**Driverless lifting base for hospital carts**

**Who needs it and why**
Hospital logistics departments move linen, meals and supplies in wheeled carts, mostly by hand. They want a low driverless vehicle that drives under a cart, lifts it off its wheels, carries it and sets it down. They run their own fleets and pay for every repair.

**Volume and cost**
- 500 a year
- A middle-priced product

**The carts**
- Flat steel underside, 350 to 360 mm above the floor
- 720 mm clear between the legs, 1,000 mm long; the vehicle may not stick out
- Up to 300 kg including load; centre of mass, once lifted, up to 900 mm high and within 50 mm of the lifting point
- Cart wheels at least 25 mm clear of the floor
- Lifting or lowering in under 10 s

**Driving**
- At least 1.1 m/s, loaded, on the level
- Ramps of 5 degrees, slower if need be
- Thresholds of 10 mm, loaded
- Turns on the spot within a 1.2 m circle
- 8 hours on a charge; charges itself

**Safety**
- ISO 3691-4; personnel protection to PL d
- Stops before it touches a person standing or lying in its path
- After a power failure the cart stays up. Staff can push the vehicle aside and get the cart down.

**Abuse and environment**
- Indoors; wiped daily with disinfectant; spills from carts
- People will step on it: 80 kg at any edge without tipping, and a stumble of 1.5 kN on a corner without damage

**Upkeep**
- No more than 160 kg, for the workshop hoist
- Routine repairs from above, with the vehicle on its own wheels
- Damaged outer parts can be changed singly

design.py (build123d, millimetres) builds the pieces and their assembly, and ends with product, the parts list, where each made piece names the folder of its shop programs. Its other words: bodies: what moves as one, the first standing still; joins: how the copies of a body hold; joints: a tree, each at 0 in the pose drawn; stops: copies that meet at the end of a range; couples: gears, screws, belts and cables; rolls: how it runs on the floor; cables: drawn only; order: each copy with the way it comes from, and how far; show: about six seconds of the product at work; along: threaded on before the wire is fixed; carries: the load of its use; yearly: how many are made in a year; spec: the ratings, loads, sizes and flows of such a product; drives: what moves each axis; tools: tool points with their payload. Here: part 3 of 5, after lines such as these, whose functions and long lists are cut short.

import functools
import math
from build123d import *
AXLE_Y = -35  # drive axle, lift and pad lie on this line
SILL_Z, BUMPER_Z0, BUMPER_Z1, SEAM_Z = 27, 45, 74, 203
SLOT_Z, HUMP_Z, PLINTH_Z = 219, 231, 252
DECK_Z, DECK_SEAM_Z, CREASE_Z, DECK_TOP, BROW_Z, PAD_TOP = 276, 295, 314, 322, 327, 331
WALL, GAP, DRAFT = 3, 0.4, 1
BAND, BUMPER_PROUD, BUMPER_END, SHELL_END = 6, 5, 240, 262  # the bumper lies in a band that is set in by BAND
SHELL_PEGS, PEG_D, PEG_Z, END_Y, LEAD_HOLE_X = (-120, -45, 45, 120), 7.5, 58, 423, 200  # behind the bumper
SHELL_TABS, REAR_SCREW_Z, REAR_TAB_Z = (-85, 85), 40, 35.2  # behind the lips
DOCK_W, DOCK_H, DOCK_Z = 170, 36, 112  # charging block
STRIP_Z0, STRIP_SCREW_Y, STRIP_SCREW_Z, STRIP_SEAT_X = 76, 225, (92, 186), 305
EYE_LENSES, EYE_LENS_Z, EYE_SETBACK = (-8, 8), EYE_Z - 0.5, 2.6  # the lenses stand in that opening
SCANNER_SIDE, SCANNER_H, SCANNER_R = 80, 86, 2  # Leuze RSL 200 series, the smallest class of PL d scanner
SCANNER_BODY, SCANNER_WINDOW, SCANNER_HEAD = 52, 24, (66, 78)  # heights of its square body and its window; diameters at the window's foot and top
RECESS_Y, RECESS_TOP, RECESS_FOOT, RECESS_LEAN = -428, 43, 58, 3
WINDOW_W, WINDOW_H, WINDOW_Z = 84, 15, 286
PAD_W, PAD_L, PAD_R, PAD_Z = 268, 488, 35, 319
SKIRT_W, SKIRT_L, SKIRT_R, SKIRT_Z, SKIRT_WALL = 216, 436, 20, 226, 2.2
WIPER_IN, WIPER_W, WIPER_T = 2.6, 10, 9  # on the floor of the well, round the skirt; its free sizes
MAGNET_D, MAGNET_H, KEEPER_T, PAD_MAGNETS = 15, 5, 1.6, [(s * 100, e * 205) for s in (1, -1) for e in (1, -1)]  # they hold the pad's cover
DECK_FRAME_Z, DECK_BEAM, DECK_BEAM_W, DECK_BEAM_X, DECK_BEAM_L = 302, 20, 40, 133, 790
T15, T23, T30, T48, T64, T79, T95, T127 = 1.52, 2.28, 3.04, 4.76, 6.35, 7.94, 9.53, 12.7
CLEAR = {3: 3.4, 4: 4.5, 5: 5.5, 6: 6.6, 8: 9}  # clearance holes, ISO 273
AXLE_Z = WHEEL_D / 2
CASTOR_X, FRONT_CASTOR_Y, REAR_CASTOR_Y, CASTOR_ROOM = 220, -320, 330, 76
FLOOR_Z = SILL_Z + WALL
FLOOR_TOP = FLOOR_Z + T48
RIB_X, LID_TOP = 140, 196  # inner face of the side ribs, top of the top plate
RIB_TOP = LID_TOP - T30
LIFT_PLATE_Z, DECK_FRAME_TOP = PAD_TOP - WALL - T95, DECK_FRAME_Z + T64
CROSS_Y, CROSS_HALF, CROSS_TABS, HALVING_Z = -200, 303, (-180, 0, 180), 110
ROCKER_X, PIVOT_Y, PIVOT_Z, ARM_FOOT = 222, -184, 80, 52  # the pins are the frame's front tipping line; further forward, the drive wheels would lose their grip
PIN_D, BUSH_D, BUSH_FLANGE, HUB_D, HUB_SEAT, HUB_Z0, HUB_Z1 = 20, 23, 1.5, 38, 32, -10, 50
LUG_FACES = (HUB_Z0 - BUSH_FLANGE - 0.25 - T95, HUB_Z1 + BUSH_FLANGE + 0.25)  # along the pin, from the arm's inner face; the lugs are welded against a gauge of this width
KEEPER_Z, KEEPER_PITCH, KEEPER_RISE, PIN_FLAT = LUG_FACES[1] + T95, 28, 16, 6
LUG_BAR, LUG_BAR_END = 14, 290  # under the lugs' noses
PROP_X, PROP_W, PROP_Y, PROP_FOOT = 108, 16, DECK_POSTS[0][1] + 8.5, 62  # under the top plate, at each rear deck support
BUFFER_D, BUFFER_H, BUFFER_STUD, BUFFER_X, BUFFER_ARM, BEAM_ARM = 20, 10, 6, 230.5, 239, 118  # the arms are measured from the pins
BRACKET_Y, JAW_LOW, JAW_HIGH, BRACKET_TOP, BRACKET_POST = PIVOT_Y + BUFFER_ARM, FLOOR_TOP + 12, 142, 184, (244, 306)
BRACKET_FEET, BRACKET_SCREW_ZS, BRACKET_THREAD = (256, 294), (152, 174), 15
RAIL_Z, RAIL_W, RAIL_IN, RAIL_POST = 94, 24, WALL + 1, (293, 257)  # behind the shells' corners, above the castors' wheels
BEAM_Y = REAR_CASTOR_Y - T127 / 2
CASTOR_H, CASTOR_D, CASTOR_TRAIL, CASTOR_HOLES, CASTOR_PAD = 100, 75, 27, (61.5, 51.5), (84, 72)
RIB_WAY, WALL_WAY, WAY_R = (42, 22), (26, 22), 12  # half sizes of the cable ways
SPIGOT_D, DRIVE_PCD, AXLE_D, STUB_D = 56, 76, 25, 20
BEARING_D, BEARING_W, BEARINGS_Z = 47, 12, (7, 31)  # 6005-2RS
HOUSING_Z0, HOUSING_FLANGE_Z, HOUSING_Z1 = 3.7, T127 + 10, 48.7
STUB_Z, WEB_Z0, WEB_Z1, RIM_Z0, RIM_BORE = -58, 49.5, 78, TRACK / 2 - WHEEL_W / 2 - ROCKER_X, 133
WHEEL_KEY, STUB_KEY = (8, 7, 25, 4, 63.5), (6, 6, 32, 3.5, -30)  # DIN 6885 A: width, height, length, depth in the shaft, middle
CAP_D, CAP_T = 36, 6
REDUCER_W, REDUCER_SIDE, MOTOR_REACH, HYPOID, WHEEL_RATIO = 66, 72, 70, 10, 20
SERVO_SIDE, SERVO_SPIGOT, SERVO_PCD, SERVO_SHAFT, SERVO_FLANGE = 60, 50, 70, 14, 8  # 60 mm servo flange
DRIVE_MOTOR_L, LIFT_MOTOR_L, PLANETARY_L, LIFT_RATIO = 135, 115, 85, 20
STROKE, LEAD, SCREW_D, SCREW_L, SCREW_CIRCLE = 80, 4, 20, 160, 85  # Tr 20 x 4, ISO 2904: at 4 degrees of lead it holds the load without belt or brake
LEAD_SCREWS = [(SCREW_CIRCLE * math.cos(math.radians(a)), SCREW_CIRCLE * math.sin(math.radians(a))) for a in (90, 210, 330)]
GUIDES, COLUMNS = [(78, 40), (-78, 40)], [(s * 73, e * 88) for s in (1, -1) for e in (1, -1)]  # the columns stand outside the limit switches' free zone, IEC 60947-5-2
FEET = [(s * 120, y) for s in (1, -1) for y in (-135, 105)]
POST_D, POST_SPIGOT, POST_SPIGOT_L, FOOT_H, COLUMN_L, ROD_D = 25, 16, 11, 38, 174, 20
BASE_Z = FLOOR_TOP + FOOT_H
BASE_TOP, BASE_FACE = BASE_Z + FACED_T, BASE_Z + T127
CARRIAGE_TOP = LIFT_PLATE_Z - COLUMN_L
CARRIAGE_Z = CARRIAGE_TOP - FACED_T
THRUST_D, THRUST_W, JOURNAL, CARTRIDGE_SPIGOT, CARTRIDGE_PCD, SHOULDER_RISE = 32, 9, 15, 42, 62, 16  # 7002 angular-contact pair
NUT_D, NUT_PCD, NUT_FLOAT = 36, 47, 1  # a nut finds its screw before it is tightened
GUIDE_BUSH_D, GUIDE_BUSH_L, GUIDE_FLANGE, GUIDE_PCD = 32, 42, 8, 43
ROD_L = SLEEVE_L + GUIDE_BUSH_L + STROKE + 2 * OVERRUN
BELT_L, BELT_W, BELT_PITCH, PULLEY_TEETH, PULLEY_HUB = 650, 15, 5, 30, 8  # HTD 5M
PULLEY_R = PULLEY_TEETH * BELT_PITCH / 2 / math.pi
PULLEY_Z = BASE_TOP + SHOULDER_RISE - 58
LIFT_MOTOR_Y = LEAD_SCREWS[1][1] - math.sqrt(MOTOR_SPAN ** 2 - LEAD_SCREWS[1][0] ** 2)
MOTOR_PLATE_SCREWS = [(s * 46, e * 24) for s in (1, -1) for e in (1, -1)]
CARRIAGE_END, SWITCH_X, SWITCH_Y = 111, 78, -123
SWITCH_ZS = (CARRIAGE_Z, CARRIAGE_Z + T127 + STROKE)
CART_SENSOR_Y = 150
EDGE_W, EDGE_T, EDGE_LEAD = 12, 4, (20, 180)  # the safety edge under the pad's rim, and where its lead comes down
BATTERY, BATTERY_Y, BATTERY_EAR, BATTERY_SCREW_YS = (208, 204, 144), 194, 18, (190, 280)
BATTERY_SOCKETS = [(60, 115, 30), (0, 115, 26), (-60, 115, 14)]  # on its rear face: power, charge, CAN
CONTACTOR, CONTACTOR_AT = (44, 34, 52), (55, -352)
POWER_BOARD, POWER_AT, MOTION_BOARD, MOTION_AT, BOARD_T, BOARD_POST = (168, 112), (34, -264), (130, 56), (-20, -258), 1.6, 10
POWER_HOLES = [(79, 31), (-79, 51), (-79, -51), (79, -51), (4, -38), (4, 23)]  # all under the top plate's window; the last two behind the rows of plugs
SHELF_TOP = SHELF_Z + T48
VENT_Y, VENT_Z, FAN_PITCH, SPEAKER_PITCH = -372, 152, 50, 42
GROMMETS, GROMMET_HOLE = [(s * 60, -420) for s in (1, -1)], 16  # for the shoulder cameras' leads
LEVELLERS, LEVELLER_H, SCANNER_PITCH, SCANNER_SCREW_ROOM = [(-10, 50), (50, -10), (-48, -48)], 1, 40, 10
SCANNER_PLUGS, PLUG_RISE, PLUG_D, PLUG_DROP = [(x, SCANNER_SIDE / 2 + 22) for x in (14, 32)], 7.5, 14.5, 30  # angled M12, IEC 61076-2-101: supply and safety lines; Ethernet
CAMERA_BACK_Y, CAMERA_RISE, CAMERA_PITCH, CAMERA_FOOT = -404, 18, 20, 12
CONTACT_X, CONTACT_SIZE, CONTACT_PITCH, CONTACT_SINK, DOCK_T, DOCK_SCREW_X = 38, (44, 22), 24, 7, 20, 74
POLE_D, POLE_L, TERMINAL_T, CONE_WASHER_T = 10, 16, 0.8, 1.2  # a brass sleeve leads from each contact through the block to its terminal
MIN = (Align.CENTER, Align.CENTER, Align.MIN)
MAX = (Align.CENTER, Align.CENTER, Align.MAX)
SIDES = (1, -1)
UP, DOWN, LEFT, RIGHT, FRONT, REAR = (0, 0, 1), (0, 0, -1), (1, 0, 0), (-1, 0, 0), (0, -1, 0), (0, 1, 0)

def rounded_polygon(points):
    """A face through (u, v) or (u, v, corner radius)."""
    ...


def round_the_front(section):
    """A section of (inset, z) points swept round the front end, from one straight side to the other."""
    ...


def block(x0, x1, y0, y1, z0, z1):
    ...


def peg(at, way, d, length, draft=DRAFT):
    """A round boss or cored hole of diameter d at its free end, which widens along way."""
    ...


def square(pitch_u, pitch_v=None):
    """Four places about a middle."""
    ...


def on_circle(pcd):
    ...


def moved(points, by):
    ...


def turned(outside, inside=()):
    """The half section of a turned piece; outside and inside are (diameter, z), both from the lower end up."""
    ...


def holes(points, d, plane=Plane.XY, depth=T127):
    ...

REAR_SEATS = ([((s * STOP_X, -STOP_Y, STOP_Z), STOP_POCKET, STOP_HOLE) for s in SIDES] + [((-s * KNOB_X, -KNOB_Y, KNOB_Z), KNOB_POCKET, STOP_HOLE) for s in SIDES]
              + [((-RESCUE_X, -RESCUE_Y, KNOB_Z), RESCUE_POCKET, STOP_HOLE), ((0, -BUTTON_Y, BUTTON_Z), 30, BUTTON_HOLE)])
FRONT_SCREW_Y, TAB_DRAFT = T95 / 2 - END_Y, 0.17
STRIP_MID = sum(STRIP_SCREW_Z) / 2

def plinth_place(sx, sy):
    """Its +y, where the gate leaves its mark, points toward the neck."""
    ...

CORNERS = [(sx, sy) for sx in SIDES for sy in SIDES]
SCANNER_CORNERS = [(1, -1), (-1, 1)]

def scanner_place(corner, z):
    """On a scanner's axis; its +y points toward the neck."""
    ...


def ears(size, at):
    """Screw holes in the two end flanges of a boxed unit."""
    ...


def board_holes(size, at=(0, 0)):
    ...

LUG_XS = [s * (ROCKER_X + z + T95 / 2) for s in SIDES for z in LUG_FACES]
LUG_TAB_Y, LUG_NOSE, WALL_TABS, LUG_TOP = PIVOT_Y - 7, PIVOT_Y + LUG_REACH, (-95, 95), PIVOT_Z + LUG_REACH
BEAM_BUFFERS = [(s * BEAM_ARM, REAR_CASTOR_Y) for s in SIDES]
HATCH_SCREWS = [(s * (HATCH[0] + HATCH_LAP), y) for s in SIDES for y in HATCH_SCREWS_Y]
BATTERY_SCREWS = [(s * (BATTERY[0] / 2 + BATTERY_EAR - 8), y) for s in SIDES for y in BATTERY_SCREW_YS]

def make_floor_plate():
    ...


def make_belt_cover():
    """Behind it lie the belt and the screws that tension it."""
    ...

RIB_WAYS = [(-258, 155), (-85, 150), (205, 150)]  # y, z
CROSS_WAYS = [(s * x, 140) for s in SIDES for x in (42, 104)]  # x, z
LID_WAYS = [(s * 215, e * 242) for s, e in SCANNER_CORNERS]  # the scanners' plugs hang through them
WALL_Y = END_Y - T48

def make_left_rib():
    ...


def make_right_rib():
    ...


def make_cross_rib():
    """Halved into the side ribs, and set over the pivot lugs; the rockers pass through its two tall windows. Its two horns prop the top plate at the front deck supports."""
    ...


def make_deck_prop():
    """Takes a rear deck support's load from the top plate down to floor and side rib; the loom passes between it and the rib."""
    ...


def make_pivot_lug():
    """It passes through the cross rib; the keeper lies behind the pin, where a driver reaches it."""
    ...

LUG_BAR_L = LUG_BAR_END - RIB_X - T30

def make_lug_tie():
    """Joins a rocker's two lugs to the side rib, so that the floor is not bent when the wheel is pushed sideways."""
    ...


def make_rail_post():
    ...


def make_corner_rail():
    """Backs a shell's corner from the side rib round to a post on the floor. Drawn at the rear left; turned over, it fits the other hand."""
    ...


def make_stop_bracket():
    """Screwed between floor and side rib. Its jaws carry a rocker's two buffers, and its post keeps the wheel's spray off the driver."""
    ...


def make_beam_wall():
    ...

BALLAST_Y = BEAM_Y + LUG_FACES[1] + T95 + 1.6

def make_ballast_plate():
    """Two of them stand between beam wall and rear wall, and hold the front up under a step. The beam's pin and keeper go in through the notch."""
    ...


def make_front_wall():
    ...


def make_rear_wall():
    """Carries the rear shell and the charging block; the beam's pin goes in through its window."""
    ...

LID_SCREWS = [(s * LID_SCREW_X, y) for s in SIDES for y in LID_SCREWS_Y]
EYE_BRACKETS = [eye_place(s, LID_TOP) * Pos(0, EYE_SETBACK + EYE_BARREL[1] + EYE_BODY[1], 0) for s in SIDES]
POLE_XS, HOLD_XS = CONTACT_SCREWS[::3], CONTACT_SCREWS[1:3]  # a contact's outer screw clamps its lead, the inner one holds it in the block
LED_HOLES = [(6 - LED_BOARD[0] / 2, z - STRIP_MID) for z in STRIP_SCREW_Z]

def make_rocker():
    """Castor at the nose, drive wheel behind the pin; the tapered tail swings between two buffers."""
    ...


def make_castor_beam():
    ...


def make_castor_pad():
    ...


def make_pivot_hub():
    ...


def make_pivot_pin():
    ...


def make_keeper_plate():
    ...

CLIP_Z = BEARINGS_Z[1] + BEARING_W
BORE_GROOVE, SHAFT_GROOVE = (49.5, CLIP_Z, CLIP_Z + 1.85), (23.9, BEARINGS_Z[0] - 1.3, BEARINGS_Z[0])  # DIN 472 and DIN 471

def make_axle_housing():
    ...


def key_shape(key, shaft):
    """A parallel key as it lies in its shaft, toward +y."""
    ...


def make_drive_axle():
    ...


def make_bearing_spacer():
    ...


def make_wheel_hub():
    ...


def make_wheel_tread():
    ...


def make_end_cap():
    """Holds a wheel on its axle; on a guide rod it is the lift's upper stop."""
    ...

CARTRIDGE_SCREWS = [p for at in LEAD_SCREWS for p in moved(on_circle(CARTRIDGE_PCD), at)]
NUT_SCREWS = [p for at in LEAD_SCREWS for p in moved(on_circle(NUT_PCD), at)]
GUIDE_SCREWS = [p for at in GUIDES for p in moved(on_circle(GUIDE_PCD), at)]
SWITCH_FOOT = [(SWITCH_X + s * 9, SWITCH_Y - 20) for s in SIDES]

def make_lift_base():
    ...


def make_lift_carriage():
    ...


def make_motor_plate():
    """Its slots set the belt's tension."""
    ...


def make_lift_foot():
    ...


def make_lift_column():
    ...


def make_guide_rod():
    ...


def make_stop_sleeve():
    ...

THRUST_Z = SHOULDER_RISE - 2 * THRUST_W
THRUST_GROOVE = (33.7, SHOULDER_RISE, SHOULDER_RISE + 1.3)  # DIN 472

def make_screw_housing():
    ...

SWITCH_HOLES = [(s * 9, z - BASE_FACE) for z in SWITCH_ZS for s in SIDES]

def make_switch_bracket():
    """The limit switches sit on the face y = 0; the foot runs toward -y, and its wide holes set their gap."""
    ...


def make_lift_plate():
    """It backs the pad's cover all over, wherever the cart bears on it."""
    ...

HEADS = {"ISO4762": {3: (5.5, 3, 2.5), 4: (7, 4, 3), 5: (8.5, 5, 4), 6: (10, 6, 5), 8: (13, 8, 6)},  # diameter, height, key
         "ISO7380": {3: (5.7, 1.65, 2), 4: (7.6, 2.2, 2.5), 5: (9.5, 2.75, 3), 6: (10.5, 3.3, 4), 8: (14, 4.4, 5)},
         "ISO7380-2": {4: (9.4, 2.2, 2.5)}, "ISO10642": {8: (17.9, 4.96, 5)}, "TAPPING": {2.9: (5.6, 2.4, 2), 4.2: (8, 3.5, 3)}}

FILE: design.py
@functools.cache
def make_screw(name):
    standard, size = name.split()
    d, length = (float(v) for v in size.lstrip("M").split("x"))
    head, high, key = HEADS[standard][d]
    shank = [(0.8 * d, -length), (d, 0.1 * d - length)] if standard != "TAPPING" else [(0.2 * d, -length), (d, 0.8 * d - length)]
    top = {"ISO4762": [(d, 0), (head, 0), (head, 0.9 * high), (0.9 * head, high)], "ISO10642": [(d, -high), (head, 0)],
           "ISO7380-2": [(d, 0), (head, 0), (head, 0.8), (0.75 * head, 0.8), (0.45 * head, high)]}.get(standard, [(d, 0), (head, 0), (head, 0.3 * high), (0.6 * head, high)])
    with BuildPart() as screw:
        revolve(turned(shank + top), Axis.Z)
        with BuildSketch(Plane.XY.offset(top[-1][1])):
            RegularPolygon(key / 2, 6, major_radius=False)
        extrude(amount=-0.55 * high, mode=Mode.SUBTRACT)
    return screw.part


def make_ring(outer, bore, length):
    """Washers, spacers and bearing rings."""
    with BuildPart() as ring:
        Cylinder(outer / 2, length, align=MIN)
        Hole(bore / 2)
    return ring.part


def make_nut(flats, thread, high):
    with BuildPart() as nut:
        with BuildSketch():
            RegularPolygon(flats / 2, 6, major_radius=False)
            Circle(thread / 2, mode=Mode.SUBTRACT)
        extrude(amount=high)
    return nut.part


STANDOFF_FLATS, STUD = {3: 5.5, 4: 7, 5: 8}, 6


def make_standoff(thread, length, stud=True):
    with BuildPart() as standoff:
        with BuildSketch():
            RegularPolygon(STANDOFF_FLATS[thread] / 2, 6, major_radius=False)
        extrude(amount=length)
        if stud:
            Cylinder(thread / 2, STUD, align=MAX)
        with Locations(*[(0, 0, z) for z in (length, 0)[:2 - stud]]):
            Hole(thread / 2, 2 * thread + 1)
    return standoff.part


def make_weld_nut():
    with BuildPart() as nut:
        add(make_nut(10, 5, 4))
        Cylinder(3.475, 0.8, align=MAX)
        Hole(2.5)
    return nut.part


def make_edge_trim(half_u, half_v, t):
    """A channel that lines a cable way in a plate from z = 0 to t."""
    with BuildPart() as trim:
        with BuildSketch(Plane.XY.offset(-1)):
            RectangleRounded(2 * half_u + 8, 2 * half_v + 8, WAY_R + 4)
            RectangleRounded(2 * half_u - 2, 2 * half_v - 2, WAY_R - 1, mode=Mode.SUBTRACT)
        extrude(amount=t + 2)
        with BuildSketch():
            RectangleRounded(2 * half_u + 10, 2 * half_v + 10, WAY_R + 5)
            RectangleRounded(2 * half_u, 2 * half_v, WAY_R, mode=Mode.SUBTRACT)
        extrude(amount=t, mode=Mode.SUBTRACT)
    return trim.part


def make_tie_mount():
    with BuildPart() as mount:
        with BuildSketch():
            RectangleRounded(19, 19, 2)
        extrude(amount=1.5)
        Box(9, 9, 4, align=MIN)
        with Locations((0, 0, 1.5)):
            Box(10, 4, 1.5, align=MIN, mode=Mode.SUBTRACT)
            Box(4, 10, 1.5, align=MIN, mode=Mode.SUBTRACT)
    return mount.part


def make_circlip(outer, bore, t, gap):
    with BuildPart() as clip:
        with BuildSketch():
            Circle(outer / 2)
            Circle(bore / 2, mode=Mode.SUBTRACT)
            Rectangle(gap, outer, align=(Align.CENTER, Align.MAX), mode=Mode.SUBTRACT)
        extrude(amount=t)
    return clip.part


def make_key(key, shaft):
    with BuildPart() as piece:
        add(key_shape(key, shaft))
    return piece.part


def make_pivot_bush():
    with BuildPart() as bush:
        revolve(turned([(BUSH_D - 0.4, -15), (BUSH_D, -14.4), (BUSH_D, 0), (30, 0), (30, BUSH_FLANGE)], [(PIN_D, -15), (PIN_D, BUSH_FLANGE)]), Axis.Z)
    return bush.part


def make_buffer():
    with BuildPart() as buffer:
        Cylinder(BUFFER_D / 2, BUFFER_H, align=MIN)
        Cylinder(2.5, BUFFER_STUD, align=MAX)
    return buffer.part


def make_castor_plate():
    with BuildPart() as plate:
        with BuildSketch():
            RectangleRounded(77, 67, 6)
            with Locations(*square(*CASTOR_HOLES)):
                Circle(4.1, mode=Mode.SUBTRACT)
        extrude(amount=-2.5)
        revolve(turned([(9.6, -16.6), (14.8, -14.2), (10, -14.2), (10, -6.9), (46, -6.9), (36, -2.5)]), Axis.Z)  # upper race and king pin
    return plate.part


CASTOR_AXLE = Location((-CASTOR_TRAIL, 0, CASTOR_D / 2 - CASTOR_H), (90, 0, 0))

def make_castor_fork():
    crown, axle = -11.5, CASTOR_AXLE.position
    with BuildPart() as fork:
        with BuildSketch(Plane.XZ):  # the blade between the wheels
            add(rounded_polygon([(22, crown), (-22, crown), (axle.X - 13, axle.Z - 12, 10), (axle.X + 8, axle.Z - 12, 10), (22, crown - 12)]))
        extrude(amount=4.5, both=True)
        with Locations((0, 0, crown)):
            Cylinder(25, 8, align=MAX)
            Cone(25, 23, 4.5, align=MIN)  # lower race
        revolve(turned([(15.2, -17), (15.2, -14.1), (10.2, -14.1), (10.2, 0)]), Axis.Z, mode=Mode.SUBTRACT)
        with Locations(CASTOR_AXLE):
            Cylinder(5.05, 20, mode=Mode.SUBTRACT)
    return fork.part


def make_castor_wheel():
    """Both wheels on their axle, as one"""
    half = [(0, 30), (9, 30), (9, 22), (25, 22), (25, 30), (CASTOR_D / 2, 30, 4), (CASTOR_D / 2, 5, 4), (25, 5), (25, 13), (9, 13), (9, 4.7), (5, 4.7)]
    with BuildPart() as wheel:
        add(CASTOR_AXLE * Solid.revolve(Plane.XZ * rounded_polygon(half + [(r, -z, *rest) for r, z, *rest in half[::-1]]), 360, Axis.Z))
    return wheel.part


SERVO_SOCKET, WHEEL_PLUGS, LIFT_PLUGS = 40, (82, 56, 30), (60, 30)  # height over the axis; from the rear end: power, brake and encoder; power with brake, encoder


def servo_section():
    """A square with its corners cut back, to clear the flange's screws."""
    a, b = SERVO_SIDE / 2, SERVO_SIDE / 2 - 11
    return rounded_polygon([(u * p, v * q) for u, v, order in ((1, 1, 1), (-1, 1, -1), (-1, -1, 1), (1, -1, -1)) for p, q in ((a, b), (b, b), (b, a))[::order]])


def make_servo_case(length, plugs):
    """The flange's face is z = 0 and the shaft points to -z; windings, brake and encoder follow each other along +z."""
    with BuildPart() as case:
        with BuildSketch():
            RectangleRounded(SERVO_SIDE, SERVO_SIDE, 4)
            with Locations(*on_circle(SERVO_PCD)):
                Circle(CLEAR[5] / 2, mode=Mode.SUBTRACT)
        extrude(amount=SERVO_FLANGE)
        extrude(servo_section(), length - 20, dir=(0, 0, 1))
        Cylinder(26, length, align=MIN)
        Cylinder(SERVO_SPIGOT / 2, 3, align=MAX)
        add([block(-9, 9, 20, SERVO_SOCKET, length - back - 8, length - back + 8) for back in plugs])
        revolve(turned([(14.1, -3), (14.1, 10), (33, 10), (33, length - 55), (10.1, length - 55), (10.1, length - 6)]), Axis.Z, mode=Mode.SUBTRACT)
    return case.part


SERVO_KEY = (5, 5, 18, 3, -18)


def make_servo_rotor(length):
    with BuildPart() as rotor:
        revolve(turned([(13, -30), (SERVO_SHAFT, -29.5), (SERVO_SHAFT, 10.1), (32, 10.1), (32, length - 55.1), (10, length - 55.1), (10, length - 8)]), Axis.Z)
        add(key_shape(SERVO_KEY, SERVO_SHAFT))
    return rotor.part


def make_input_shaft(reach):
    """A reducer's keyed input sleeve with its pinion; z = 0 is the motor's flange."""
    with BuildPart() as shaft:
        revolve(turned([(18, -reach), (18, -36), (26, -36), (26, -5)]), Axis.Z)
        add([peg((0, 0, -5), (0, 0, -1), SERVO_SHAFT, 26, 0), block(-2.5, 2.5, 0, 9.3, -31, -5)], mode=Mode.SUBTRACT)
    return shaft.part


def input_room(reach):
    return Solid.revolve(turned([(18.1, -reach - 0.1), (18.1, -36.1), (26.1, -36.1), (26.1, -4.9), (20, -4.9), (20, -3.5), (SERVO_SPIGOT, -3.5), (SERVO_SPIGOT, 0)]), 360, Axis.Z)


MOTOR_SEAT = Plane((0, MOTOR_REACH, HYPOID), (-1, 0, 0), (0, 1, 0))
PINION_REACH, TAP_DEPTH = MOTOR_REACH - 17, 14


def make_reducer_case():
    """Right-angle hypoid reducer: the hollow output runs along x, and either face can be bolted on."""
    with BuildPart() as case:
        with BuildSketch(Plane.YZ):
            RectangleRounded(REDUCER_SIDE, REDUCER_SIDE, 8)
        extrude(amount=REDUCER_W / 2, both=True)
        Cylinder(SPIGOT_D / 2, REDUCER_W + 6, rotation=(0, 90, 0))
        add(peg(MOTOR_SEAT.origin, (0, -1, 0), 50, MOTOR_REACH - 30, 0))
        with BuildSketch(MOTOR_SEAT):
            RectangleRounded(SERVO_SIDE, SERVO_SIDE, 4)
            with Locations(*on_circle(SERVO_PCD)):
                Circle(2.5, mode=Mode.SUBTRACT)
        extrude(amount=-12)
        Cylinder(16.05, REDUCER_W + 6, rotation=(0, 90, 0), mode=Mode.SUBTRACT)
        add([peg((-10, 0, 0), (1, 0, 0), 58, 27.6, 0), MOTOR_SEAT * input_room(PINION_REACH)], mode=Mode.SUBTRACT)
        add([h for x in (-REDUCER_W / 2, REDUCER_W / 2 - TAP_DEPTH) for h in holes(on_circle(DRIVE_PCD), 6, Plane.YZ.offset(x), TAP_DEPTH)], mode=Mode.SUBTRACT)
    return case.part


def make_reducer_output():
    with BuildPart() as output:
        Cylinder(16, REDUCER_W + 6, rotation=(0, 90, 0))
        add(peg((9.5, 0, 0), (1, 0, 0), 56, 8, 0))  # crown wheel
        Cylinder(STUB_D / 2, 80, rotation=(0, 90, 0), mode=Mode.SUBTRACT)
        add(block(-40, 40, -STUB_KEY[0] / 2, STUB_KEY[0] / 2, 0, STUB_D / 2 + 2.8), mode=Mode.SUBTRACT)
    return output.part


SUN_REACH = 50


def make_planetary_case():
    """The output's flange is z = 0, the motor's z = PLANETARY_L."""
    with BuildPart() as case:
        Cylinder(SERVO_SIDE / 2 - 1, PLANETARY_L, align=MIN)
        Cylinder(SERVO_SPIGOT / 2, 3, align=MAX)
        with BuildSketch(Plane.XY, Plane.XY.offset(PLANETARY_L - 12)):
            RectangleRounded(SERVO_SIDE, SERVO_SIDE, 4)
            with Locations(*on_circle(SERVO_PCD)):
                Circle(2.5, mode=Mode.SUBTRACT)
        extrude(amount=12)
        revolve(turned([(17.1, -3), (17.1, 20), (44.2, 20), (44.2, PLANETARY_L - SUN_REACH - 0.4), (10, PLANETARY_L - SUN_REACH - 0.4), (10, PLANETARY_L - SUN_REACH)]), Axis.Z, mode=Mode.SUBTRACT)
        add(Pos(0, 0, PLANETARY_L) * input_room(SUN_REACH), mode=Mode.SUBTRACT)
    return case.part


def make_planetary_output():
    top = PLANETARY_L - SUN_REACH - 0.5
    with BuildPart() as output:
        revolve(turned([(13, -29), (SERVO_SHAFT, -28.5), (SERVO_SHAFT, -3.3), (17, -3.3), (17, 20.1), (44, 20.1), (44, top)]), Axis.Z)
        add(key_shape(SERVO_KEY, SERVO_SHAFT))
    return output.part


SCREW_KEY, DRIVE_END = (4, 4, 16, 2.5, -46), 12


def make_lead_screw():
    """Its shoulder lies on z = 0; below follow the journal, the lock nut's thread and the keyed drive end."""
    with BuildPart() as screw:
        revolve(turned([(DRIVE_END - 1, -58), (DRIVE_END, -57.5), (DRIVE_END, -30), (JOURNAL, -30), (JOURNAL, 0), (SCREW_D, 0), (SCREW_D, SCREW_L - 1), (SCREW_D - 2, SCREW_L)]), Axis.Z)
        add(key_shape(SCREW_KEY, DRIVE_END), mode=Mode.SUBTRACT)
    return screw.part


def make_lead_nut():
    """The flange's upper face is z = 0."""
    with BuildPart() as nut:
        Cylinder(29, 10, align=MAX)
        Box(58, 44, 10, align=MAX, mode=Mode.INTERSECT)
        with Locations(*on_circle(NUT_PCD), (NUT_PCD / 2, 0), (-NUT_PCD / 2, 0)):
            Hole(CLEAR[6] / 2)
        Cylinder(NUT_D / 2, 41, align=MIN)
        chamfer(nut.edges().sort_by(Axis.Z)[-1], 0.8)
        Hole(SCREW_D / 2 + 0.05)
        with Locations((0, 0, -10), (0, 0, 41)):  # wipers
            Cylinder(14, 2, mode=Mode.SUBTRACT)
    return nut.part


def make_lock_nut():
    with BuildPart() as nut:
        Cylinder(12.5, 8, align=MAX)
        Hole(JOURNAL / 2)
        with PolarLocations(12.5, 4):
            Box(4, 4, 16, mode=Mode.SUBTRACT)
    return nut.part


def make_guide_bush():
    """The flange's seat is z = 0; the sleeve hangs below."""
    with BuildPart() as bush:
        Cylinder(27, GUIDE_FLANGE, align=MIN)
        Cylinder(GUIDE_BUSH_D / 2, GUIDE_BUSH_L - GUIDE_FLANGE, align=MAX)
        Hole(ROD_D / 2 + 0.02)
        with Locations(*[(x, y, GUIDE_FLANGE) for x, y in on_circle(GUIDE_PCD)]):
            CounterBoreHole(CLEAR[5] / 2, 4.5, 5.1, GUIDE_FLANGE)
    return bush.part


PULLEY_FACE = BELT_W + 5  # over the flanges
PULLEY_LAND = PULLEY_R - 0.572
SET_SCREW_Z = PULLEY_FACE + 2.3


def make_pulley(bore, key, hub):
    with BuildPart() as pulley:
        with BuildSketch():
            Circle(PULLEY_LAND)
            with PolarLocations(PULLEY_LAND - 0.55, PULLEY_TEETH):
                Circle(1.6, mode=Mode.SUBTRACT)
        extrude(amount=PULLEY_FACE)
        with Locations((0, 0, 0), (0, 0, PULLEY_FACE - 1.5)):
            Cylinder(PULLEY_LAND + 2.5, 1.5, align=MIN)
        Cylinder(16, PULLEY_FACE + hub, align=MIN)
        Hole(bore / 2)
        add([block(-key[0] / 2, key[0] / 2, 0, bore / 2 + key[1] - key[3] + 0.3, 0, 30), peg((0, 0, SET_SCREW_Z), (1, 0, 0), 4, 17, 0)], mode=Mode.SUBTRACT)
    return pulley.part


def make_set_screw():
    with BuildPart() as screw:
        Cylinder(2, 8, align=MAX)
        with BuildSketch():
            RegularPolygon(1, 6, major_radius=False)
        extrude(amount=-2.5, mode=Mode.SUBTRACT)
    return screw.part


def make_timing_belt():
    corners = [LEAD_SCREWS[0], LEAD_SCREWS[1], (0, LIFT_MOTOR_Y), LEAD_SCREWS[2]]
    with BuildPart() as belt:
        with BuildSketch():
            add(Face(Wire.make_polygon(corners).offset_2d(PULLEY_R + 1.17)))
            add(Face(Wire.make_polygon(corners).offset_2d(PULLEY_LAND)), mode=Mode.SUBTRACT)
        extrude(amount=BELT_W)
    return belt.part


def make_boxed_unit(size, sockets=(), fins=0):
    """A unit with a flange at each end. A socket is (x, z, width) on the +y face."""
    w, l, h = size
    with BuildPart() as unit:
        with BuildSketch():
            RectangleRounded(w, l + 20, 3)
            with Locations(*ears(size, (0, 0))):
                Circle(CLEAR[4] / 2, mode=Mode.SUBTRACT)
        extrude(amount=UNIT_FLANGE)
        with BuildSketch():
            RectangleRounded(w, l, 3)
        extrude(amount=h)
        if fins:
            with Locations((0, 0, h)):
                with GridLocations((w - 8) / fins, 0, fins, 1):
                    Box((w - 8) / fins - 2, l, 10, mode=Mode.SUBTRACT)
        add([block(x - wide / 2, x + wide / 2, l / 2, l / 2 + SOCKET, z - 4.5, z + 4.5) for x, z, wide in sockets])
    return unit.part


SOCKET, UNIT_FLANGE = 1.5, 3.5
DRIVER_SOCKETS = [(x, 37, 12) for x in (-21, -7, 7, 21)] + [(x, 20, 12) for x in (-14, 0, 14)]  # supply, motor, encoder, resistor; safety, CAN out, CAN in
COMPUTER_SOCKETS = [(x, 29, 14) for x in range(-50, 51, 20)] + [(x, 16, 14) for x in range(-40, 41, 20)]
SAFETY_SOCKETS = [(x, 38, 10) for x in range(-36, 37, 12)] + [(x, 22, 10) for x in range(-30, 31, 12)]
CONTACTOR_SOCKETS = [(s * 10, CONTACTOR[2] - 10, 12) for s in SIDES] + [(0, 28, 12)]  # poles; coil with mirror contact
RESISTOR_SOCKETS = [(0, 10, 8)]


def make_battery():
    """Stands on the floor, and is lifted out by its handle."""
    w, l, h = BATTERY
    with BuildPart() as pack:
        with BuildSketch():
            RectangleRounded(w, l, 8)
        extrude(amount=h)
        fillet(pack.edges().group_by(Axis.Z)[-1], 3)
        with BuildSketch():
            with Locations((0, sum(BATTERY_SCREW_YS) / 2 - BATTERY_Y)):
                RectangleRounded(w + 2 * BATTERY_EAR, BATTERY_SCREW_YS[1] - BATTERY_SCREW_YS[0] + 16, 4)
            with Locations(*moved(BATTERY_SCREWS, (0, -BATTERY_Y))):
                Circle(CLEAR[6] / 2, mode=Mode.SUBTRACT)
        extrude(amount=4)
        with Locations((0, 0, h)):  # a strap, lying flat
            Box(130, 22, 8, align=MIN)
            Box(100, 22, 5, align=MIN, mode=Mode.SUBTRACT)
        add([block(x - wide / 2, x + wide / 2, l / 2, l / 2 + SOCKET, z - 8, z + 8) for x, z, wide in BATTERY_SOCKETS])
    return pack.part


def make_scanner():
    """Its window looks out between plinth and deck, and its cap stands in the deck's dish. The two plugs at its back point down, and go on before it is set in its place."""
    foot, cap = SCANNER_HEAD
    with BuildPart() as scanner:
        with BuildSketch():
            RectangleRounded(SCANNER_SIDE, SCANNER_SIDE, SCANNER_R)
        extrude(amount=SCANNER_BODY)
        revolve(turned([(foot, SCANNER_BODY), (cap, SCANNER_BODY + SCANNER_WINDOW), (cap, SCANNER_H - 2), (cap - 4, SCANNER_H)]), Axis.Z)
        for x, y in SCANNER_PLUGS:
            add(peg((x, y, PLUG_RISE), FRONT, 12, y - SCANNER_SIDE / 2, 0))
            add(peg((x, y, PLUG_RISE - PLUG_DROP), UP, PLUG_D, PLUG_DROP + PLUG_D / 2, 0))
        add(holes(square(SCANNER_PITCH), 4, depth=8), mode=Mode.SUBTRACT)
    return scanner.part


def make_camera(width, depth, rise, lenses, barrel=(7, 1)):
    """Its back is y = 0, with two M3 holes at z = 0; rise: the lenses' height above them."""
    with BuildPart() as camera:
        with BuildSketch(Plane.XZ):
            with Locations((0, rise)):
                RectangleRounded(width, 13, 4)
        extrude(amount=depth)
        add(holes([(x, rise) for x in lenses], barrel[0], Plane.XZ.offset(depth), barrel[1]))
        add(holes([(s * CAMERA_PITCH / 2, 0) for s in SIDES], 3, Plane.XZ, 7), mode=Mode.SUBTRACT)
    return camera.part


def make_limit_switch():
    with BuildPart() as switch:
        Box(28, 10, 16, align=(Align.CENTER, Align.MIN, Align.CENTER))
        add(holes([(s * 9, 0) for s in SIDES], 3, Plane.XZ.offset(-7), 7), mode=Mode.SUBTRACT)
    return switch.part


def make_round_unit(*outside):
    with BuildPart() as unit:
        revolve(turned(list(outside)), Axis.Z)
    return unit.part


STOP_BLOCK, MAIN_BLOCK, BLOCK_BACK = (30, 38, 36), (48, 46, 45), 11


def make_contact_block(size):
    """Clipped onto a button's or a knob's stem, behind its nut."""
    with BuildPart() as contacts:
        with Locations((0, 0, -BLOCK_BACK)):
            Box(*size, align=MAX)
            Cylinder(11, 8, align=MAX, mode=Mode.SUBTRACT)
    return contacts.part


def make_knob(bezel):
    with BuildPart() as knob:
        revolve(turned([(22, -19), (22, 0), (bezel, 0), (bezel, 6), (bezel - 4, 8)]), Axis.Z)
        with BuildSketch():
            SlotOverall(bezel - 4, 9)
        extrude(amount=21, taper=2)
    return knob.part


def make_key_lock():
    """The head of a key switch, with the slot for its key."""
    with BuildPart() as lock:
        revolve(turned([(22, -19), (22, 0), (30, 0), (30, 8), (20, 10), (20, 18), (18, 19)]), Axis.Z)
        with Locations((0, 0, 19)):
            Box(2, 8, 15, align=MAX, mode=Mode.SUBTRACT)
    return lock.part


def make_grommet():
    """For a plate from z = 0 to T30."""
    flange = GROMMET_HOLE + 5
    with BuildPart() as grommet:
        revolve(turned([(flange, -2), (flange, 0), (GROMMET_HOLE, 0), (GROMMET_HOLE, T30), (flange, T30), (flange, T30 + 2)], [(GROMMET_HOLE - 4, -2), (GROMMET_HOLE - 4, T30 + 2)]), Axis.Z)
    return grommet.part


def make_fan():
    with BuildPart() as fan:
        with BuildSketch():
            RectangleRounded(60, 60, 4)
            Circle(28.5, mode=Mode.SUBTRACT)
            with Locations(*square(FAN_PITCH)):
                Circle(2.15, mode=Mode.SUBTRACT)
        extrude(amount=25)
        Cylinder(15.5, 23, align=MIN)
        with PolarLocations(22, 3):
            Box(15, 3, 3, align=MIN)
        with Locations((0, 0, 14)):
            with PolarLocations(20, 7):
                Box(14, 14, 1.2, rotation=(40, 0, 0))
    return fan.part


FILTER_T = 5


def make_fan_filter():
    with BuildPart() as grille:
        with BuildSketch():
            RectangleRounded(60, 60, 4)
            Circle(28, mode=Mode.SUBTRACT)
            with GridLocations(8, 0, 6, 1):
                Rectangle(1.5, 58)
            with Locations(*square(FAN_PITCH)):
                Circle(CLEAR[3] / 2, mode=Mode.SUBTRACT)
        extrude(amount=FILTER_T)
    return grille.part


def make_speaker():
    with BuildPart() as speaker:
        with BuildSketch():
            RectangleRounded(52, 52, 5)
            with Locations(*square(SPEAKER_PITCH)):
                Circle(CLEAR[3] / 2, mode=Mode.SUBTRACT)
        extrude(amount=2)
        revolve(turned([(40, -32), (40, -18), (30, -18), (47, 0)]), Axis.Z)
        revolve(turned([(14, -10), (44, 2)]), Axis.Z, mode=Mode.SUBTRACT)
    return speaker.part


def make_switch_strip():
    """Fills the bumper, so that the first millimetre of a touch closes it."""
    with BuildPart() as strip:
        add(round_the_front([(WALL - BUMPER_PROUD, PEG_Z - 8), (BAND, PEG_Z - 8), (BAND, PEG_Z + 8), (WALL - BUMPER_PROUD, PEG_Z + 8)]))
        add(block(-400, 400, -BUMPER_END - 8, 0, 0, 100), mode=Mode.SUBTRACT)
    return strip.part


def make_frame_strip(w, l, r, wide, t):
    """A strip made up as a closed frame; w, l and r are its outside."""
    with BuildPart() as strip:
        with BuildSketch():
            RectangleRounded(w, l, r)
            RectangleRounded(w - 2 * wide, l - 2 * wide, r - wide, mode=Mode.SUBTRACT)
        extrude(amount=t)
    return strip.part


def make_pad_edge():
    """It is the pad's lower rim, flush with the cover's outside: a finger on the deck meets it first, and the lift backs off."""
    return make_frame_strip(PAD_W, PAD_L, PAD_R, EDGE_W, EDGE_T)


def make_skirt_wiper():
    """A dam round the well's opening, drawn unsqueezed. The lowered pad presses it down by a quarter; the rising skirt, which widens, presses it aside by 0.8 to 2.5."""
    out = WIPER_W - WIPER_IN
    return make_frame_strip(SKIRT_W + 2 * out, SKIRT_L + 2 * out, SKIRT_R + out, WIPER_W, WIPER_T)


def make_magnet():
    with BuildPart() as magnet:
        Cylinder(MAGNET_D / 2, MAGNET_H, align=MIN)
        chamfer(magnet.edges().filter_by(GeomType.CIRCLE), 0.15)
    return magnet.part


BARREL_OFF, BARREL_L = 9, 12


def make_ring_terminal():
    with BuildPart() as terminal:
        with BuildSketch():
            Circle(4.75)
            Rectangle(5, BARREL_OFF, align=(Align.CENTER, Align.MIN))
            Circle(2.65, mode=Mode.SUBTRACT)
        extrude(amount=TERMINAL_T)
        add(peg((0, BARREL_OFF, 0), (0, 0, 1), 5, BARREL_L, 0))  # its barrel is bent up
    return terminal.part


# ======== Places

ABOUT, OVER, LIFT = Rot(0, 0, 180), Rot(180, 0, 0), Pos(0, AXLE_Y, 0)
ENDS = [Pos(), ABOUT]


def on(points, z, frames=(Pos(),)):
    """Upright places at a height, in each of the frames."""
    return [frame * Pos(x, y, z) for frame in frames for x, y in points]


def under(points, z, frames=(Pos(),)):
    return [place * OVER for place in on(points, z, frames)]


def along(frames, *heights):
    return [frame * Pos(0, 0, z) for frame in frames for z in heights]


def facing(origin, x_dir, z_dir):
    return Plane(origin, x_dir, z_dir).location


AXLES = [facing((s * ROCKER_X, AXLE_Y, AXLE_Z), (0, s, 0), (s, 0, 0)) for s in SIDES]
PIVOTS = [facing((s * ROCKER_X, PIVOT_Y, PIVOT_Z), (0, 0, -s), (s, 0, 0)) for s in SIDES] + [facing((0, BEAM_Y, PIVOT_Z), (-1, 0, 0), (0, 1, 0))]
REDUCERS = [Pos(s * (ROCKER_X - REDUCER_W / 2), AXLE_Y, AXLE_Z) for s in SIDES]
WHEEL_MOTORS = [place * MOTOR_SEAT.location for place in REDUCERS]
CASTORS = on([(s * CASTOR_X, y) for y in (FRONT_CASTOR_Y, REAR_CASTOR_Y) for s in SIDES], CASTOR_H)
BRACKETS = [Pos(0, BRACKET_Y, 0) * end for end in ENDS]
BUFFERS = [p for bracket in BRACKETS for p in on([(BUFFER_X, 0)], JAW_LOW, [bracket]) + under([(BUFFER_X, 0)], JAW_HIGH, [bracket])] + on(BEAM_BUFFERS, FLOOR_TOP)
BRACKET_SCREWS = [p for bracket in BRACKETS for p in under([(x, 0) for x in BRACKET_FEET], FLOOR_Z, [bracket]) + [bracket * Pos(RIB_X, 0, z) * Rot(0, -90, 0) for z in BRACKET_SCREW_ZS]]
RAILS = [Pos(0, 0, RAIL_Z + T79 / 2) * Rot(180 * (e < 0), 180 * (s < 0), 0) for s, e in CORNERS]
FORKS = [place * Rot(0, 0, -90) for place in CASTORS]
CARTRIDGES = on(LEAD_SCREWS, BASE_TOP, [LIFT])
SCREW_PULLEYS = on(LEAD_SCREWS, PULLEY_Z, [LIFT])
GEARHEAD = LIFT * Pos(0, LIFT_MOTOR_Y, BASE_Z) * ABOUT
LIFT_MOTOR, MOTOR_PULLEY = along([GEARHEAD], PLANETARY_L, PULLEY_Z - BASE_Z)
SET_SCREWS = [place * Pos(bore / 2 + 8, 0, SET_SCREW_Z) * Rot(0, 90, 0) for place, bore in zip([*SCREW_PULLEYS, MOTOR_PULLEY], [DRIVE_END] * 3 + [SERVO_SHAFT])]
CAPS = along(AXLES, WEB_Z1) + on(GUIDES, BASE_TOP + ROD_L, [LIFT])
POST_ENDS = on(FEET, BASE_FACE, [LIFT]) + under(GUIDES, BASE_Z, [LIFT]) + under(COLUMNS, CARRIAGE_Z, [LIFT])
SWITCH_BRACKET = LIFT * Pos(SWITCH_X, SWITCH_Y, BASE_FACE)
CART_SENSOR = LIFT * Pos(0, CART_SENSOR_Y, LIFT_PLATE_Z)
FAN, SPEAKER = [facing((s * (RIB_X + T30), VENT_Y, VENT_Z), (0, s, 0), (s, 0, 0)) for s in (-1, 1)]
BOARD_POSTS = on(moved(POWER_HOLES, POWER_AT), FLOOR_TOP) + on(board_holes(MOTION_BOARD, MOTION_AT), SHELF_TOP)
SCANNER_SEATS = [scanner_place(corner, LID_TOP) for corner in SCANNER_CORNERS]
CAMERA_BRACKETS = EYE_BRACKETS + [Pos(0, CAMERA_BACK_Y, DECK_FRAME_Z) * Rot(0, 180, 0)]
CAMERAS, EYE_RISE = along(CAMERA_BRACKETS, CAMERA_RISE), EYE_LENS_Z - LID_TOP - CAMERA_RISE
DOCK = facing((0, END_Y, DOCK_Z), (-1, 0, 0), (0, 1, 0))
POLE_OUT = POLE_L - DOCK_T + CONTACT_SINK
HOLD_STUDS = [DOCK * Pos(x, 0, 0) * Rot(0, 180, 0) for x in HOLD_XS]
POLES = [DOCK * Pos(x, 0, -POLE_OUT) * Rot(0, 180, 0) * Rot(0, 0, -s * 90) for s, x in zip(SIDES, POLE_XS)]  # the barrels point inward, away from the steel
*STOP_SEATS, MAIN_SEAT, RELEASE_SEAT, RESCUE_SEAT, BUTTON_SEAT = [ABOUT * facing(at, (1, 0, 0), (0, -1, 0)) for at, _, _ in REAR_SEATS]
STRIPS = [end * Pos(0, 0, STRIP_MID) * Rot(flip, 0, 0) for end in ENDS for flip in (0, 180)]
LED_PLACES = [strip * facing((STRIP_SEAT_X - 2 - BOARD_T, STRIP_SCREW_Y - LED_HOLES[0][0], 0), (0, 1, 0), (1, 0, 0)) for strip in STRIPS]
SHELL_SCREWS = under([(x, FRONT_SCREW_Y) for x in SHELL_TABS], BUMPER_Z0 + TAB_DRAFT) + [Pos(x, END_Y + WALL, REAR_SCREW_Z) * Rot(-90, 0, 0) for x in SHELL_TABS]
PLINTHS = [plinth_place(*corner) for corner in SCANNER_CORNERS + [c for c in CORNERS if c not in SCANNER_CORNERS]]
DECK_WINDOW = Pos(0, RECESS_Y - (WINDOW_Z - DECK_Z + 1) * math.tan(math.radians(RECESS_LEAN)), WINDOW_Z) * Rot(90 + RECESS_LEAN, 0, 0)
SHOULDER_POST, TRAY_POST = SLOT_Z - WALL - LID_TOP, DECK_FRAME_Z - DECK_Z - WALL

RIB_TRIMS = ([facing((s * RIB_X, y, z), (0, 1, 0), (s, 0, 0)) for s in SIDES for y, z in RIB_WAYS] + on(LID_WAYS, RIB_TOP))
WALL_TRIMS = [facing((x, CROSS_Y, z), (1, 0, 0), (0, 1, 0)) for x, z in CROSS_WAYS]
LOOM_TIES = (-150, -20, 105, 270)  # a loom runs inside each side rib
TIE_FACES = [  # plate, the way its face looks, where that face lies, and the two other coordinates of each mount
    ("Top plate", DOWN, RIB_TOP, [(-263, 310), (-215, -233), (-200, 376), (190, 233), (200, 376), (277, 205), (277, 310), (-210, 200), (180, 300)]),
    ("Left rib", RIGHT, RIB_X, [(y, 147) for y in LOOM_TIES]),
    ("Left rib", LEFT, RIB_X + T30, [(-322, 157), (10, 135)]),
    ("Right rib", RIGHT, -RIB_X - T30, [(-322, 152), (226, 47)]),
    ("Right rib", LEFT, -RIB_X, [(y, 147) for y in LOOM_TIES]),
    ("Cross rib", FRONT, CROSS_Y, [(-40, 90), (60, 75)]),
    ("Cross rib", REAR, CROSS_Y + T48, [(s * 42, 176) for s in SIDES]),
]
TIE_MOUNTS = [(plate, way, (*at[:axis], level, *at[axis:])) for plate, way, level, places in TIE_FACES for axis in [way.index(sum(way))] for at in places]

# What each set of screws is. Screws that clamp metal go in with medium thread-locking compound, which no join names
# It is kept off plastics and terminals: the covers' screws have a flange and a nylon patch, and take 0.6 N m; the charging block's go in dry.
SCREWS = {"Keeper screw": "ISO4762 M5x12", "Housing screw": "ISO4762 M6x35", "Motor screw": "ISO4762 M5x16", "Castor screw": "ISO4762 M8x12",
          "Cap screw": "ISO10642 M8x20", "Post screw": "ISO4762 M8x20", "Foot screw": "ISO7380 M8x16", "Cartridge screw": "ISO4762 M5x20",
          "Nut screw": "ISO4762 M6x20", "Guide screw": "ISO4762 M5x12", "Gearhead screw": "ISO7380 M5x12", "Motor plate screw": "ISO7380 M5x12",
          "Switch bracket screw": "ISO7380 M5x12", "Limit switch screw": "ISO7380 M3x8", "Lift plate screw": "ISO10642 M8x25", "Skirt screw": "ISO7380 M4x10",
          "Battery screw": "ISO4762 M6x10", "Floor unit screw": "ISO4762 M4x8", "Tray unit screw": "ISO4762 M4x8", "Board screw": "ISO7380 M3x6",
          "Tray screw": "ISO7380 M5x10", "Fan screw": "ISO4762 M3x35", "Speaker screw": "ISO7380 M3x6", "Top plate screw": "ISO7380 M5x10",
          "Support screw": "ISO7380 M8x16", "Scanner screw": "ISO7380 M4x8", "Leveller screw": "ISO7380 M3x8", "Camera screw": "ISO7380 M3x8",
          "Camera bracket screw": "ISO7380 M3x6", "Block screw": "ISO4762 M4x16", "Contact screw": "ISO4762 M5x20", "Pole screw": "ISO4762 M5x25",
          "Strip screw": "TAPPING 2.9x9.5", "Plinth screw": "TAPPING 4.2x32",
          "Deck block screw": "TAPPING 4.2x16", "Deck screw": "ISO7380 M6x35", "Deck beam screw": "ISO7380 M4x25",
          "Hatch screw": "ISO7380 M4x8", "Stop bracket screw": "ISO7380 M5x16", "Lid screw": "ISO7380 M3x6"}
COVER_SCREWS = dict.fromkeys(("Shell screw", "Sill screw", "Shoulder screw", "Deck tray screw"), "ISO7380-2 M4x8")


def screw(name):
    return make_screw({**SCREWS, **COVER_SCREWS}[name])


if __name__ == "__main__":
    assembly = Compound(children=[
        make_floor_plate(),  # Floor plate-1
        Pos(0, CROSS_Y, 0) * make_cross_rib(),  # Cross rib-1
        make_left_rib(),  # Left rib-1
        make_right_rib(),  # Right rib-1
        *[Pos(s * (LUG_BAR_END - LUG_BAR_L / 2), LUG_NOSE - LUG_BAR / 2, FLOOR_TOP) * make_lug_tie() for s in SIDES],  # Lug tie
        *[Pos(x, 0, 0) * make_pivot_lug() for x in LUG_XS],  # Pivot lug

        *[Pos(0, BEAM_Y + y, 0) * make_beam_wall() for y in LUG_FACES],  # Beam wall
        *[Pos(0, BALLAST_Y + k * T127, 0) * make_ballast_plate() for k in range(2)],  # Ballast plate
        Pos(0, -END_Y, 0) * make_front_wall(),  # Front wall-1
        Pos(0, WALL_Y, 0) * make_rear_wall(),  # Rear wall-1
        *[Pos(s * RAIL_POST[0], e * RAIL_POST[1], FLOOR_TOP) * make_rail_post() for s, e in CORNERS],  # Rail post
        *[p * make_corner_rail() for p in RAILS],  # Corner rail
        *[Pos(0, PROP_Y + T95 / 2, 0) * end * make_deck_prop() for end in ENDS],  # Deck prop
        *[p * make_weld_nut() for p in under(LID_SCREWS, RIB_TOP - T30)],  # Weld nut
        *[p * make_edge_trim(*RIB_WAY, T30) for p in RIB_TRIMS],  # Rib trim
        *[p * make_edge_trim(*WALL_WAY, T48) for p in WALL_TRIMS],  # Wall trim
        *[Plane(at, z_dir=way).location * make_tie_mount() for _, way, at in TIE_MOUNTS],  # Tie mount
        make_belt_cover(),  # Belt cover-1
        *[p * screw("Hatch screw") for p in under(HATCH_SCREWS, FLOOR_Z - T30)],  # Hatch screw
        *[p * make_stop_bracket() for p in BRACKETS],  # Stop bracket
        *[p * screw("Stop bracket screw") for p in BRACKET_SCREWS],  # Stop bracket screw
        *[p * make_buffer() for p in BUFFERS],  # Bump stop

        *[Pos(x, 0, 0) * make_rocker() for x in (ROCKER_X, -ROCKER_X - T127)],  # Rocker
        Pos(0, BEAM_Y, 0) * make_castor_beam(),  # Castor beam-1
        *[p * make_castor_pad() for p in CASTORS],  # Castor pad
        *[p * make_pivot_hub() for p in PIVOTS],  # Pivot hub
        *[p * end * make_pivot_bush() for p in PIVOTS for end in (Pos(0, 0, HUB_Z1), Pos(0, 0, HUB_Z0) * OVER)],  # Pivot bush
        *[p * make_pivot_pin() for p in PIVOTS],  # Pivot pin
        *[p * make_keeper_plate() for p in along(PIVOTS, KEEPER_Z)],  # Keeper plate
        *[p * screw("Keeper screw") for p in on([(s * KEEPER_PITCH / 2, KEEPER_RISE) for s in SIDES], KEEPER_Z + T30, PIVOTS)],  # Keeper screw
        *[p * make_castor_plate() for p in CASTORS],  # Castor plate
        *[p * make_castor_fork() for p in FORKS],  # Castor fork
        *[p * make_castor_wheel() for p in FORKS],  # Castor wheel
        *[p * screw("Castor screw") for p in under(square(*CASTOR_HOLES), -2.5, CASTORS)],  # Castor screw

        *[p * make_axle_housing() for p in AXLES],  # Axle housing
        *[p * screw("Housing screw") for p in on(on_circle(DRIVE_PCD), HOUSING_FLANGE_Z, AXLES)],  # Housing screw
        *[p * make_drive_axle() for p in AXLES],  # Drive axle
        *[p * make_ring(32, AXLE_D, BEARING_W) for p in along(AXLES, *BEARINGS_Z)],  # Axle bearing inner ring
        *[p * make_ring(BEARING_D, 32.5, BEARING_W) for p in along(AXLES, *BEARINGS_Z)],  # Axle bearing outer ring
        *[p * make_bearing_spacer() for p in along(AXLES, BEARINGS_Z[0] + BEARING_W)],  # Bearing spacer
        *[p * make_circlip(30, SHAFT_GROOVE[0], 1.2, 4.2) for p in along(AXLES, SHAFT_GROOVE[2] - 1.2)],  # Axle circlip
        *[p * make_circlip(BORE_GROOVE[0], 40.7, 1.75, 7.3) for p in along(AXLES, CLIP_Z)],  # Housing circlip
        *[p * make_key(WHEEL_KEY, AXLE_D) for p in AXLES],  # Wheel key
        *[p * make_key(STUB_KEY, STUB_D) for p in AXLES],  # Reducer key
        *[p * Rot(0, 0, 90) * make_wheel_hub() for p in AXLES],  # Wheel hub
        *[p * Rot(0, 0, 90) * make_wheel_tread() for p in AXLES],  # Wheel tread
        *[p * make_end_cap() for p in CAPS],  # End cap
        *[p * screw("Cap screw") for p in along(CAPS, CAP_T)],  # Cap screw
        *[p * make_reducer_case() for p in REDUCERS],  # Wheel reducer case
        *[p * make_reducer_output() for p in REDUCERS],  # Wheel reducer output
        *[p * make_input_shaft(PINION_REACH) for p in WHEEL_MOTORS],  # Wheel reducer pinion
        *[p * make_servo_case(DRIVE_MOTOR_L, WHEEL_PLUGS) for p in WHEEL_MOTORS],  # Wheel motor stator
        *[p * make_servo_rotor(DRIVE_MOTOR_L) for p in WHEEL_MOTORS],  # Wheel motor rotor
        *[p * screw("Motor screw") for p in on(on_circle(SERVO_PCD), SERVO_FLANGE, [*WHEEL_MOTORS, LIFT_MOTOR])],  # Motor screw

        LIFT * Pos(0, 0, BASE_Z) * make_lift_base(),  # Lift base-1
        *[p * make_lift_foot() for p in under(FEET, BASE_Z, [LIFT])],  # Lift foot
        *[p * screw("Foot screw") for p in under(FEET, FLOOR_Z, [LIFT])],  # Foot screw
        *[p * make_ring(21, 8.4, 4) for p in POST_ENDS],  # Post washer
        *[p * screw("Post screw") for p in along(POST_ENDS, 4)],  # Post screw
        *[p * make_screw_housing() for p in CARTRIDGES],  # Screw housing
        *[p * screw("Cartridge screw") for p in under(CARTRIDGE_SCREWS, BASE_Z, [LIFT])],  # Cartridge screw
        *[p * make_ring(26, JOURNAL, THRUST_W) for p in along(CARTRIDGES, THRUST_Z, THRUST_Z + THRUST_W)],  # Screw bearing inner ring
        *[p * make_ring(THRUST_D, 26.2, THRUST_W) for p in along(CARTRIDGES, THRUST_Z, THRUST_Z + THRUST_W)],  # Screw bearing outer ring
        *[p * make_circlip(THRUST_GROOVE[0], 27.3, 1.2, 5) for p in along(CARTRIDGES, SHOULDER_RISE)],  # Screw circlip
        *[p * make_lead_screw() for p in along(CARTRIDGES, SHOULDER_RISE)],  # Lead screw
        *[p * make_lock_nut() for p in along(CARTRIDGES, THRUST_Z)],  # Lock nut
        *[p * make_key(SCREW_KEY, DRIVE_END) for p in along(CARTRIDGES, SHOULDER_RISE)],  # Pulley key
        *[p * make_pulley(DRIVE_END, SCREW_KEY, PULLEY_HUB) for p in SCREW_PULLEYS],  # Screw pulley
        MOTOR_PULLEY * make_pulley(SERVO_SHAFT, SERVO_KEY, PULLEY_HUB - 2),  # Motor pulley-1
        *[p * make_set_screw() for p in SET_SCREWS],  # Set screw
        LIFT * Pos(0, 0, PULLEY_Z + (PULLEY_FACE - BELT_W) / 2) * make_timing_belt(),  # Timing belt-1
        GEARHEAD * Pos(0, 0, -T48) * make_motor_plate(),  # Motor plate-1
        *[p * screw("Motor plate screw") for p in under(MOTOR_PLATE_SCREWS, -T48, [GEARHEAD])],  # Motor plate screw
        *[p * screw("Gearhead screw") for p in under(on_circle(SERVO_PCD), -T48, [GEARHEAD])],  # Gearhead screw
        GEARHEAD * make_planetary_case(),  # Lift reducer case-1
        GEARHEAD * make_planetary_output(),  # Lift reducer output-1
        LIFT_MOTOR * make_input_shaft(SUN_REACH),  # Lift reducer sun-1
        LIFT_MOTOR * make_servo_case(LIFT_MOTOR_L, LIFT_PLUGS),  # Lift motor stator-1
        LIFT_MOTOR * make_servo_rotor(LIFT_MOTOR_L),  # Lift motor rotor-1
        *[p * make_guide_rod() for p in on(GUIDES, BASE_TOP, [LIFT])],  # Guide rod
        *[p * make_stop_sleeve() for p in on(GUIDES, BASE_TOP, [LIFT])],  # Stop sleeve
        SWITCH_BRACKET * make_switch_bracket(),  # Switch bracket-1
        *[p * screw("Switch bracket screw") for p in on(SWITCH_FOOT, BASE_FACE + T30, [LIFT])],  # Switch bracket screw
        *[p * make_limit_switch() for p in along([SWITCH_BRACKET], *[z - BASE_FACE for z in SWITCH_ZS])],  # Limit switch
        *[p * screw("Limit switch screw") for p in on(SWITCH_HOLES, T30, [SWITCH_BRACKET * Plane.XZ.location])],  # Limit switch screw
        LIFT * Pos(0, 0, CARRIAGE_Z) * make_lift_carriage(),  # Lift carriage-1
        *[p * make_lead_nut() for p in on(LEAD_SCREWS, CARRIAGE_Z, [LIFT])],  # Lead nut
        *[p * screw("Nut screw") for p in under(NUT_SCREWS, CARRIAGE_Z - 10, [LIFT])],  # Nut screw
        *[p * make_guide_bush() for p in on(GUIDES, CARRIAGE_TOP, [LIFT])],  # Guide bush
        *[p * screw("Guide screw") for p in on(GUIDE_SCREWS, CARRIAGE_TOP + GUIDE_FLANGE - 5.1, [LIFT])],  # Guide screw
        *[p * make_lift_column() for p in on(COLUMNS, CARRIAGE_TOP, [LIFT])],  # Lift column
        LIFT * Pos(0, 0, LIFT_PLATE_Z) * make_lift_plate(),  # Lift plate-1
        *[p * screw("Lift plate screw") for p in on(COLUMNS, LIFT_PLATE_Z + T95, [LIFT])],  # Lift plate screw
        CART_SENSOR * make_round_unit((12, -45), (12, -36), (18, -36), (18, T95 - 0.5)),  # Cart sensor-1
        CART_SENSOR * OVER * make_nut(24, 18, 4),  # Cart sensor nut-1
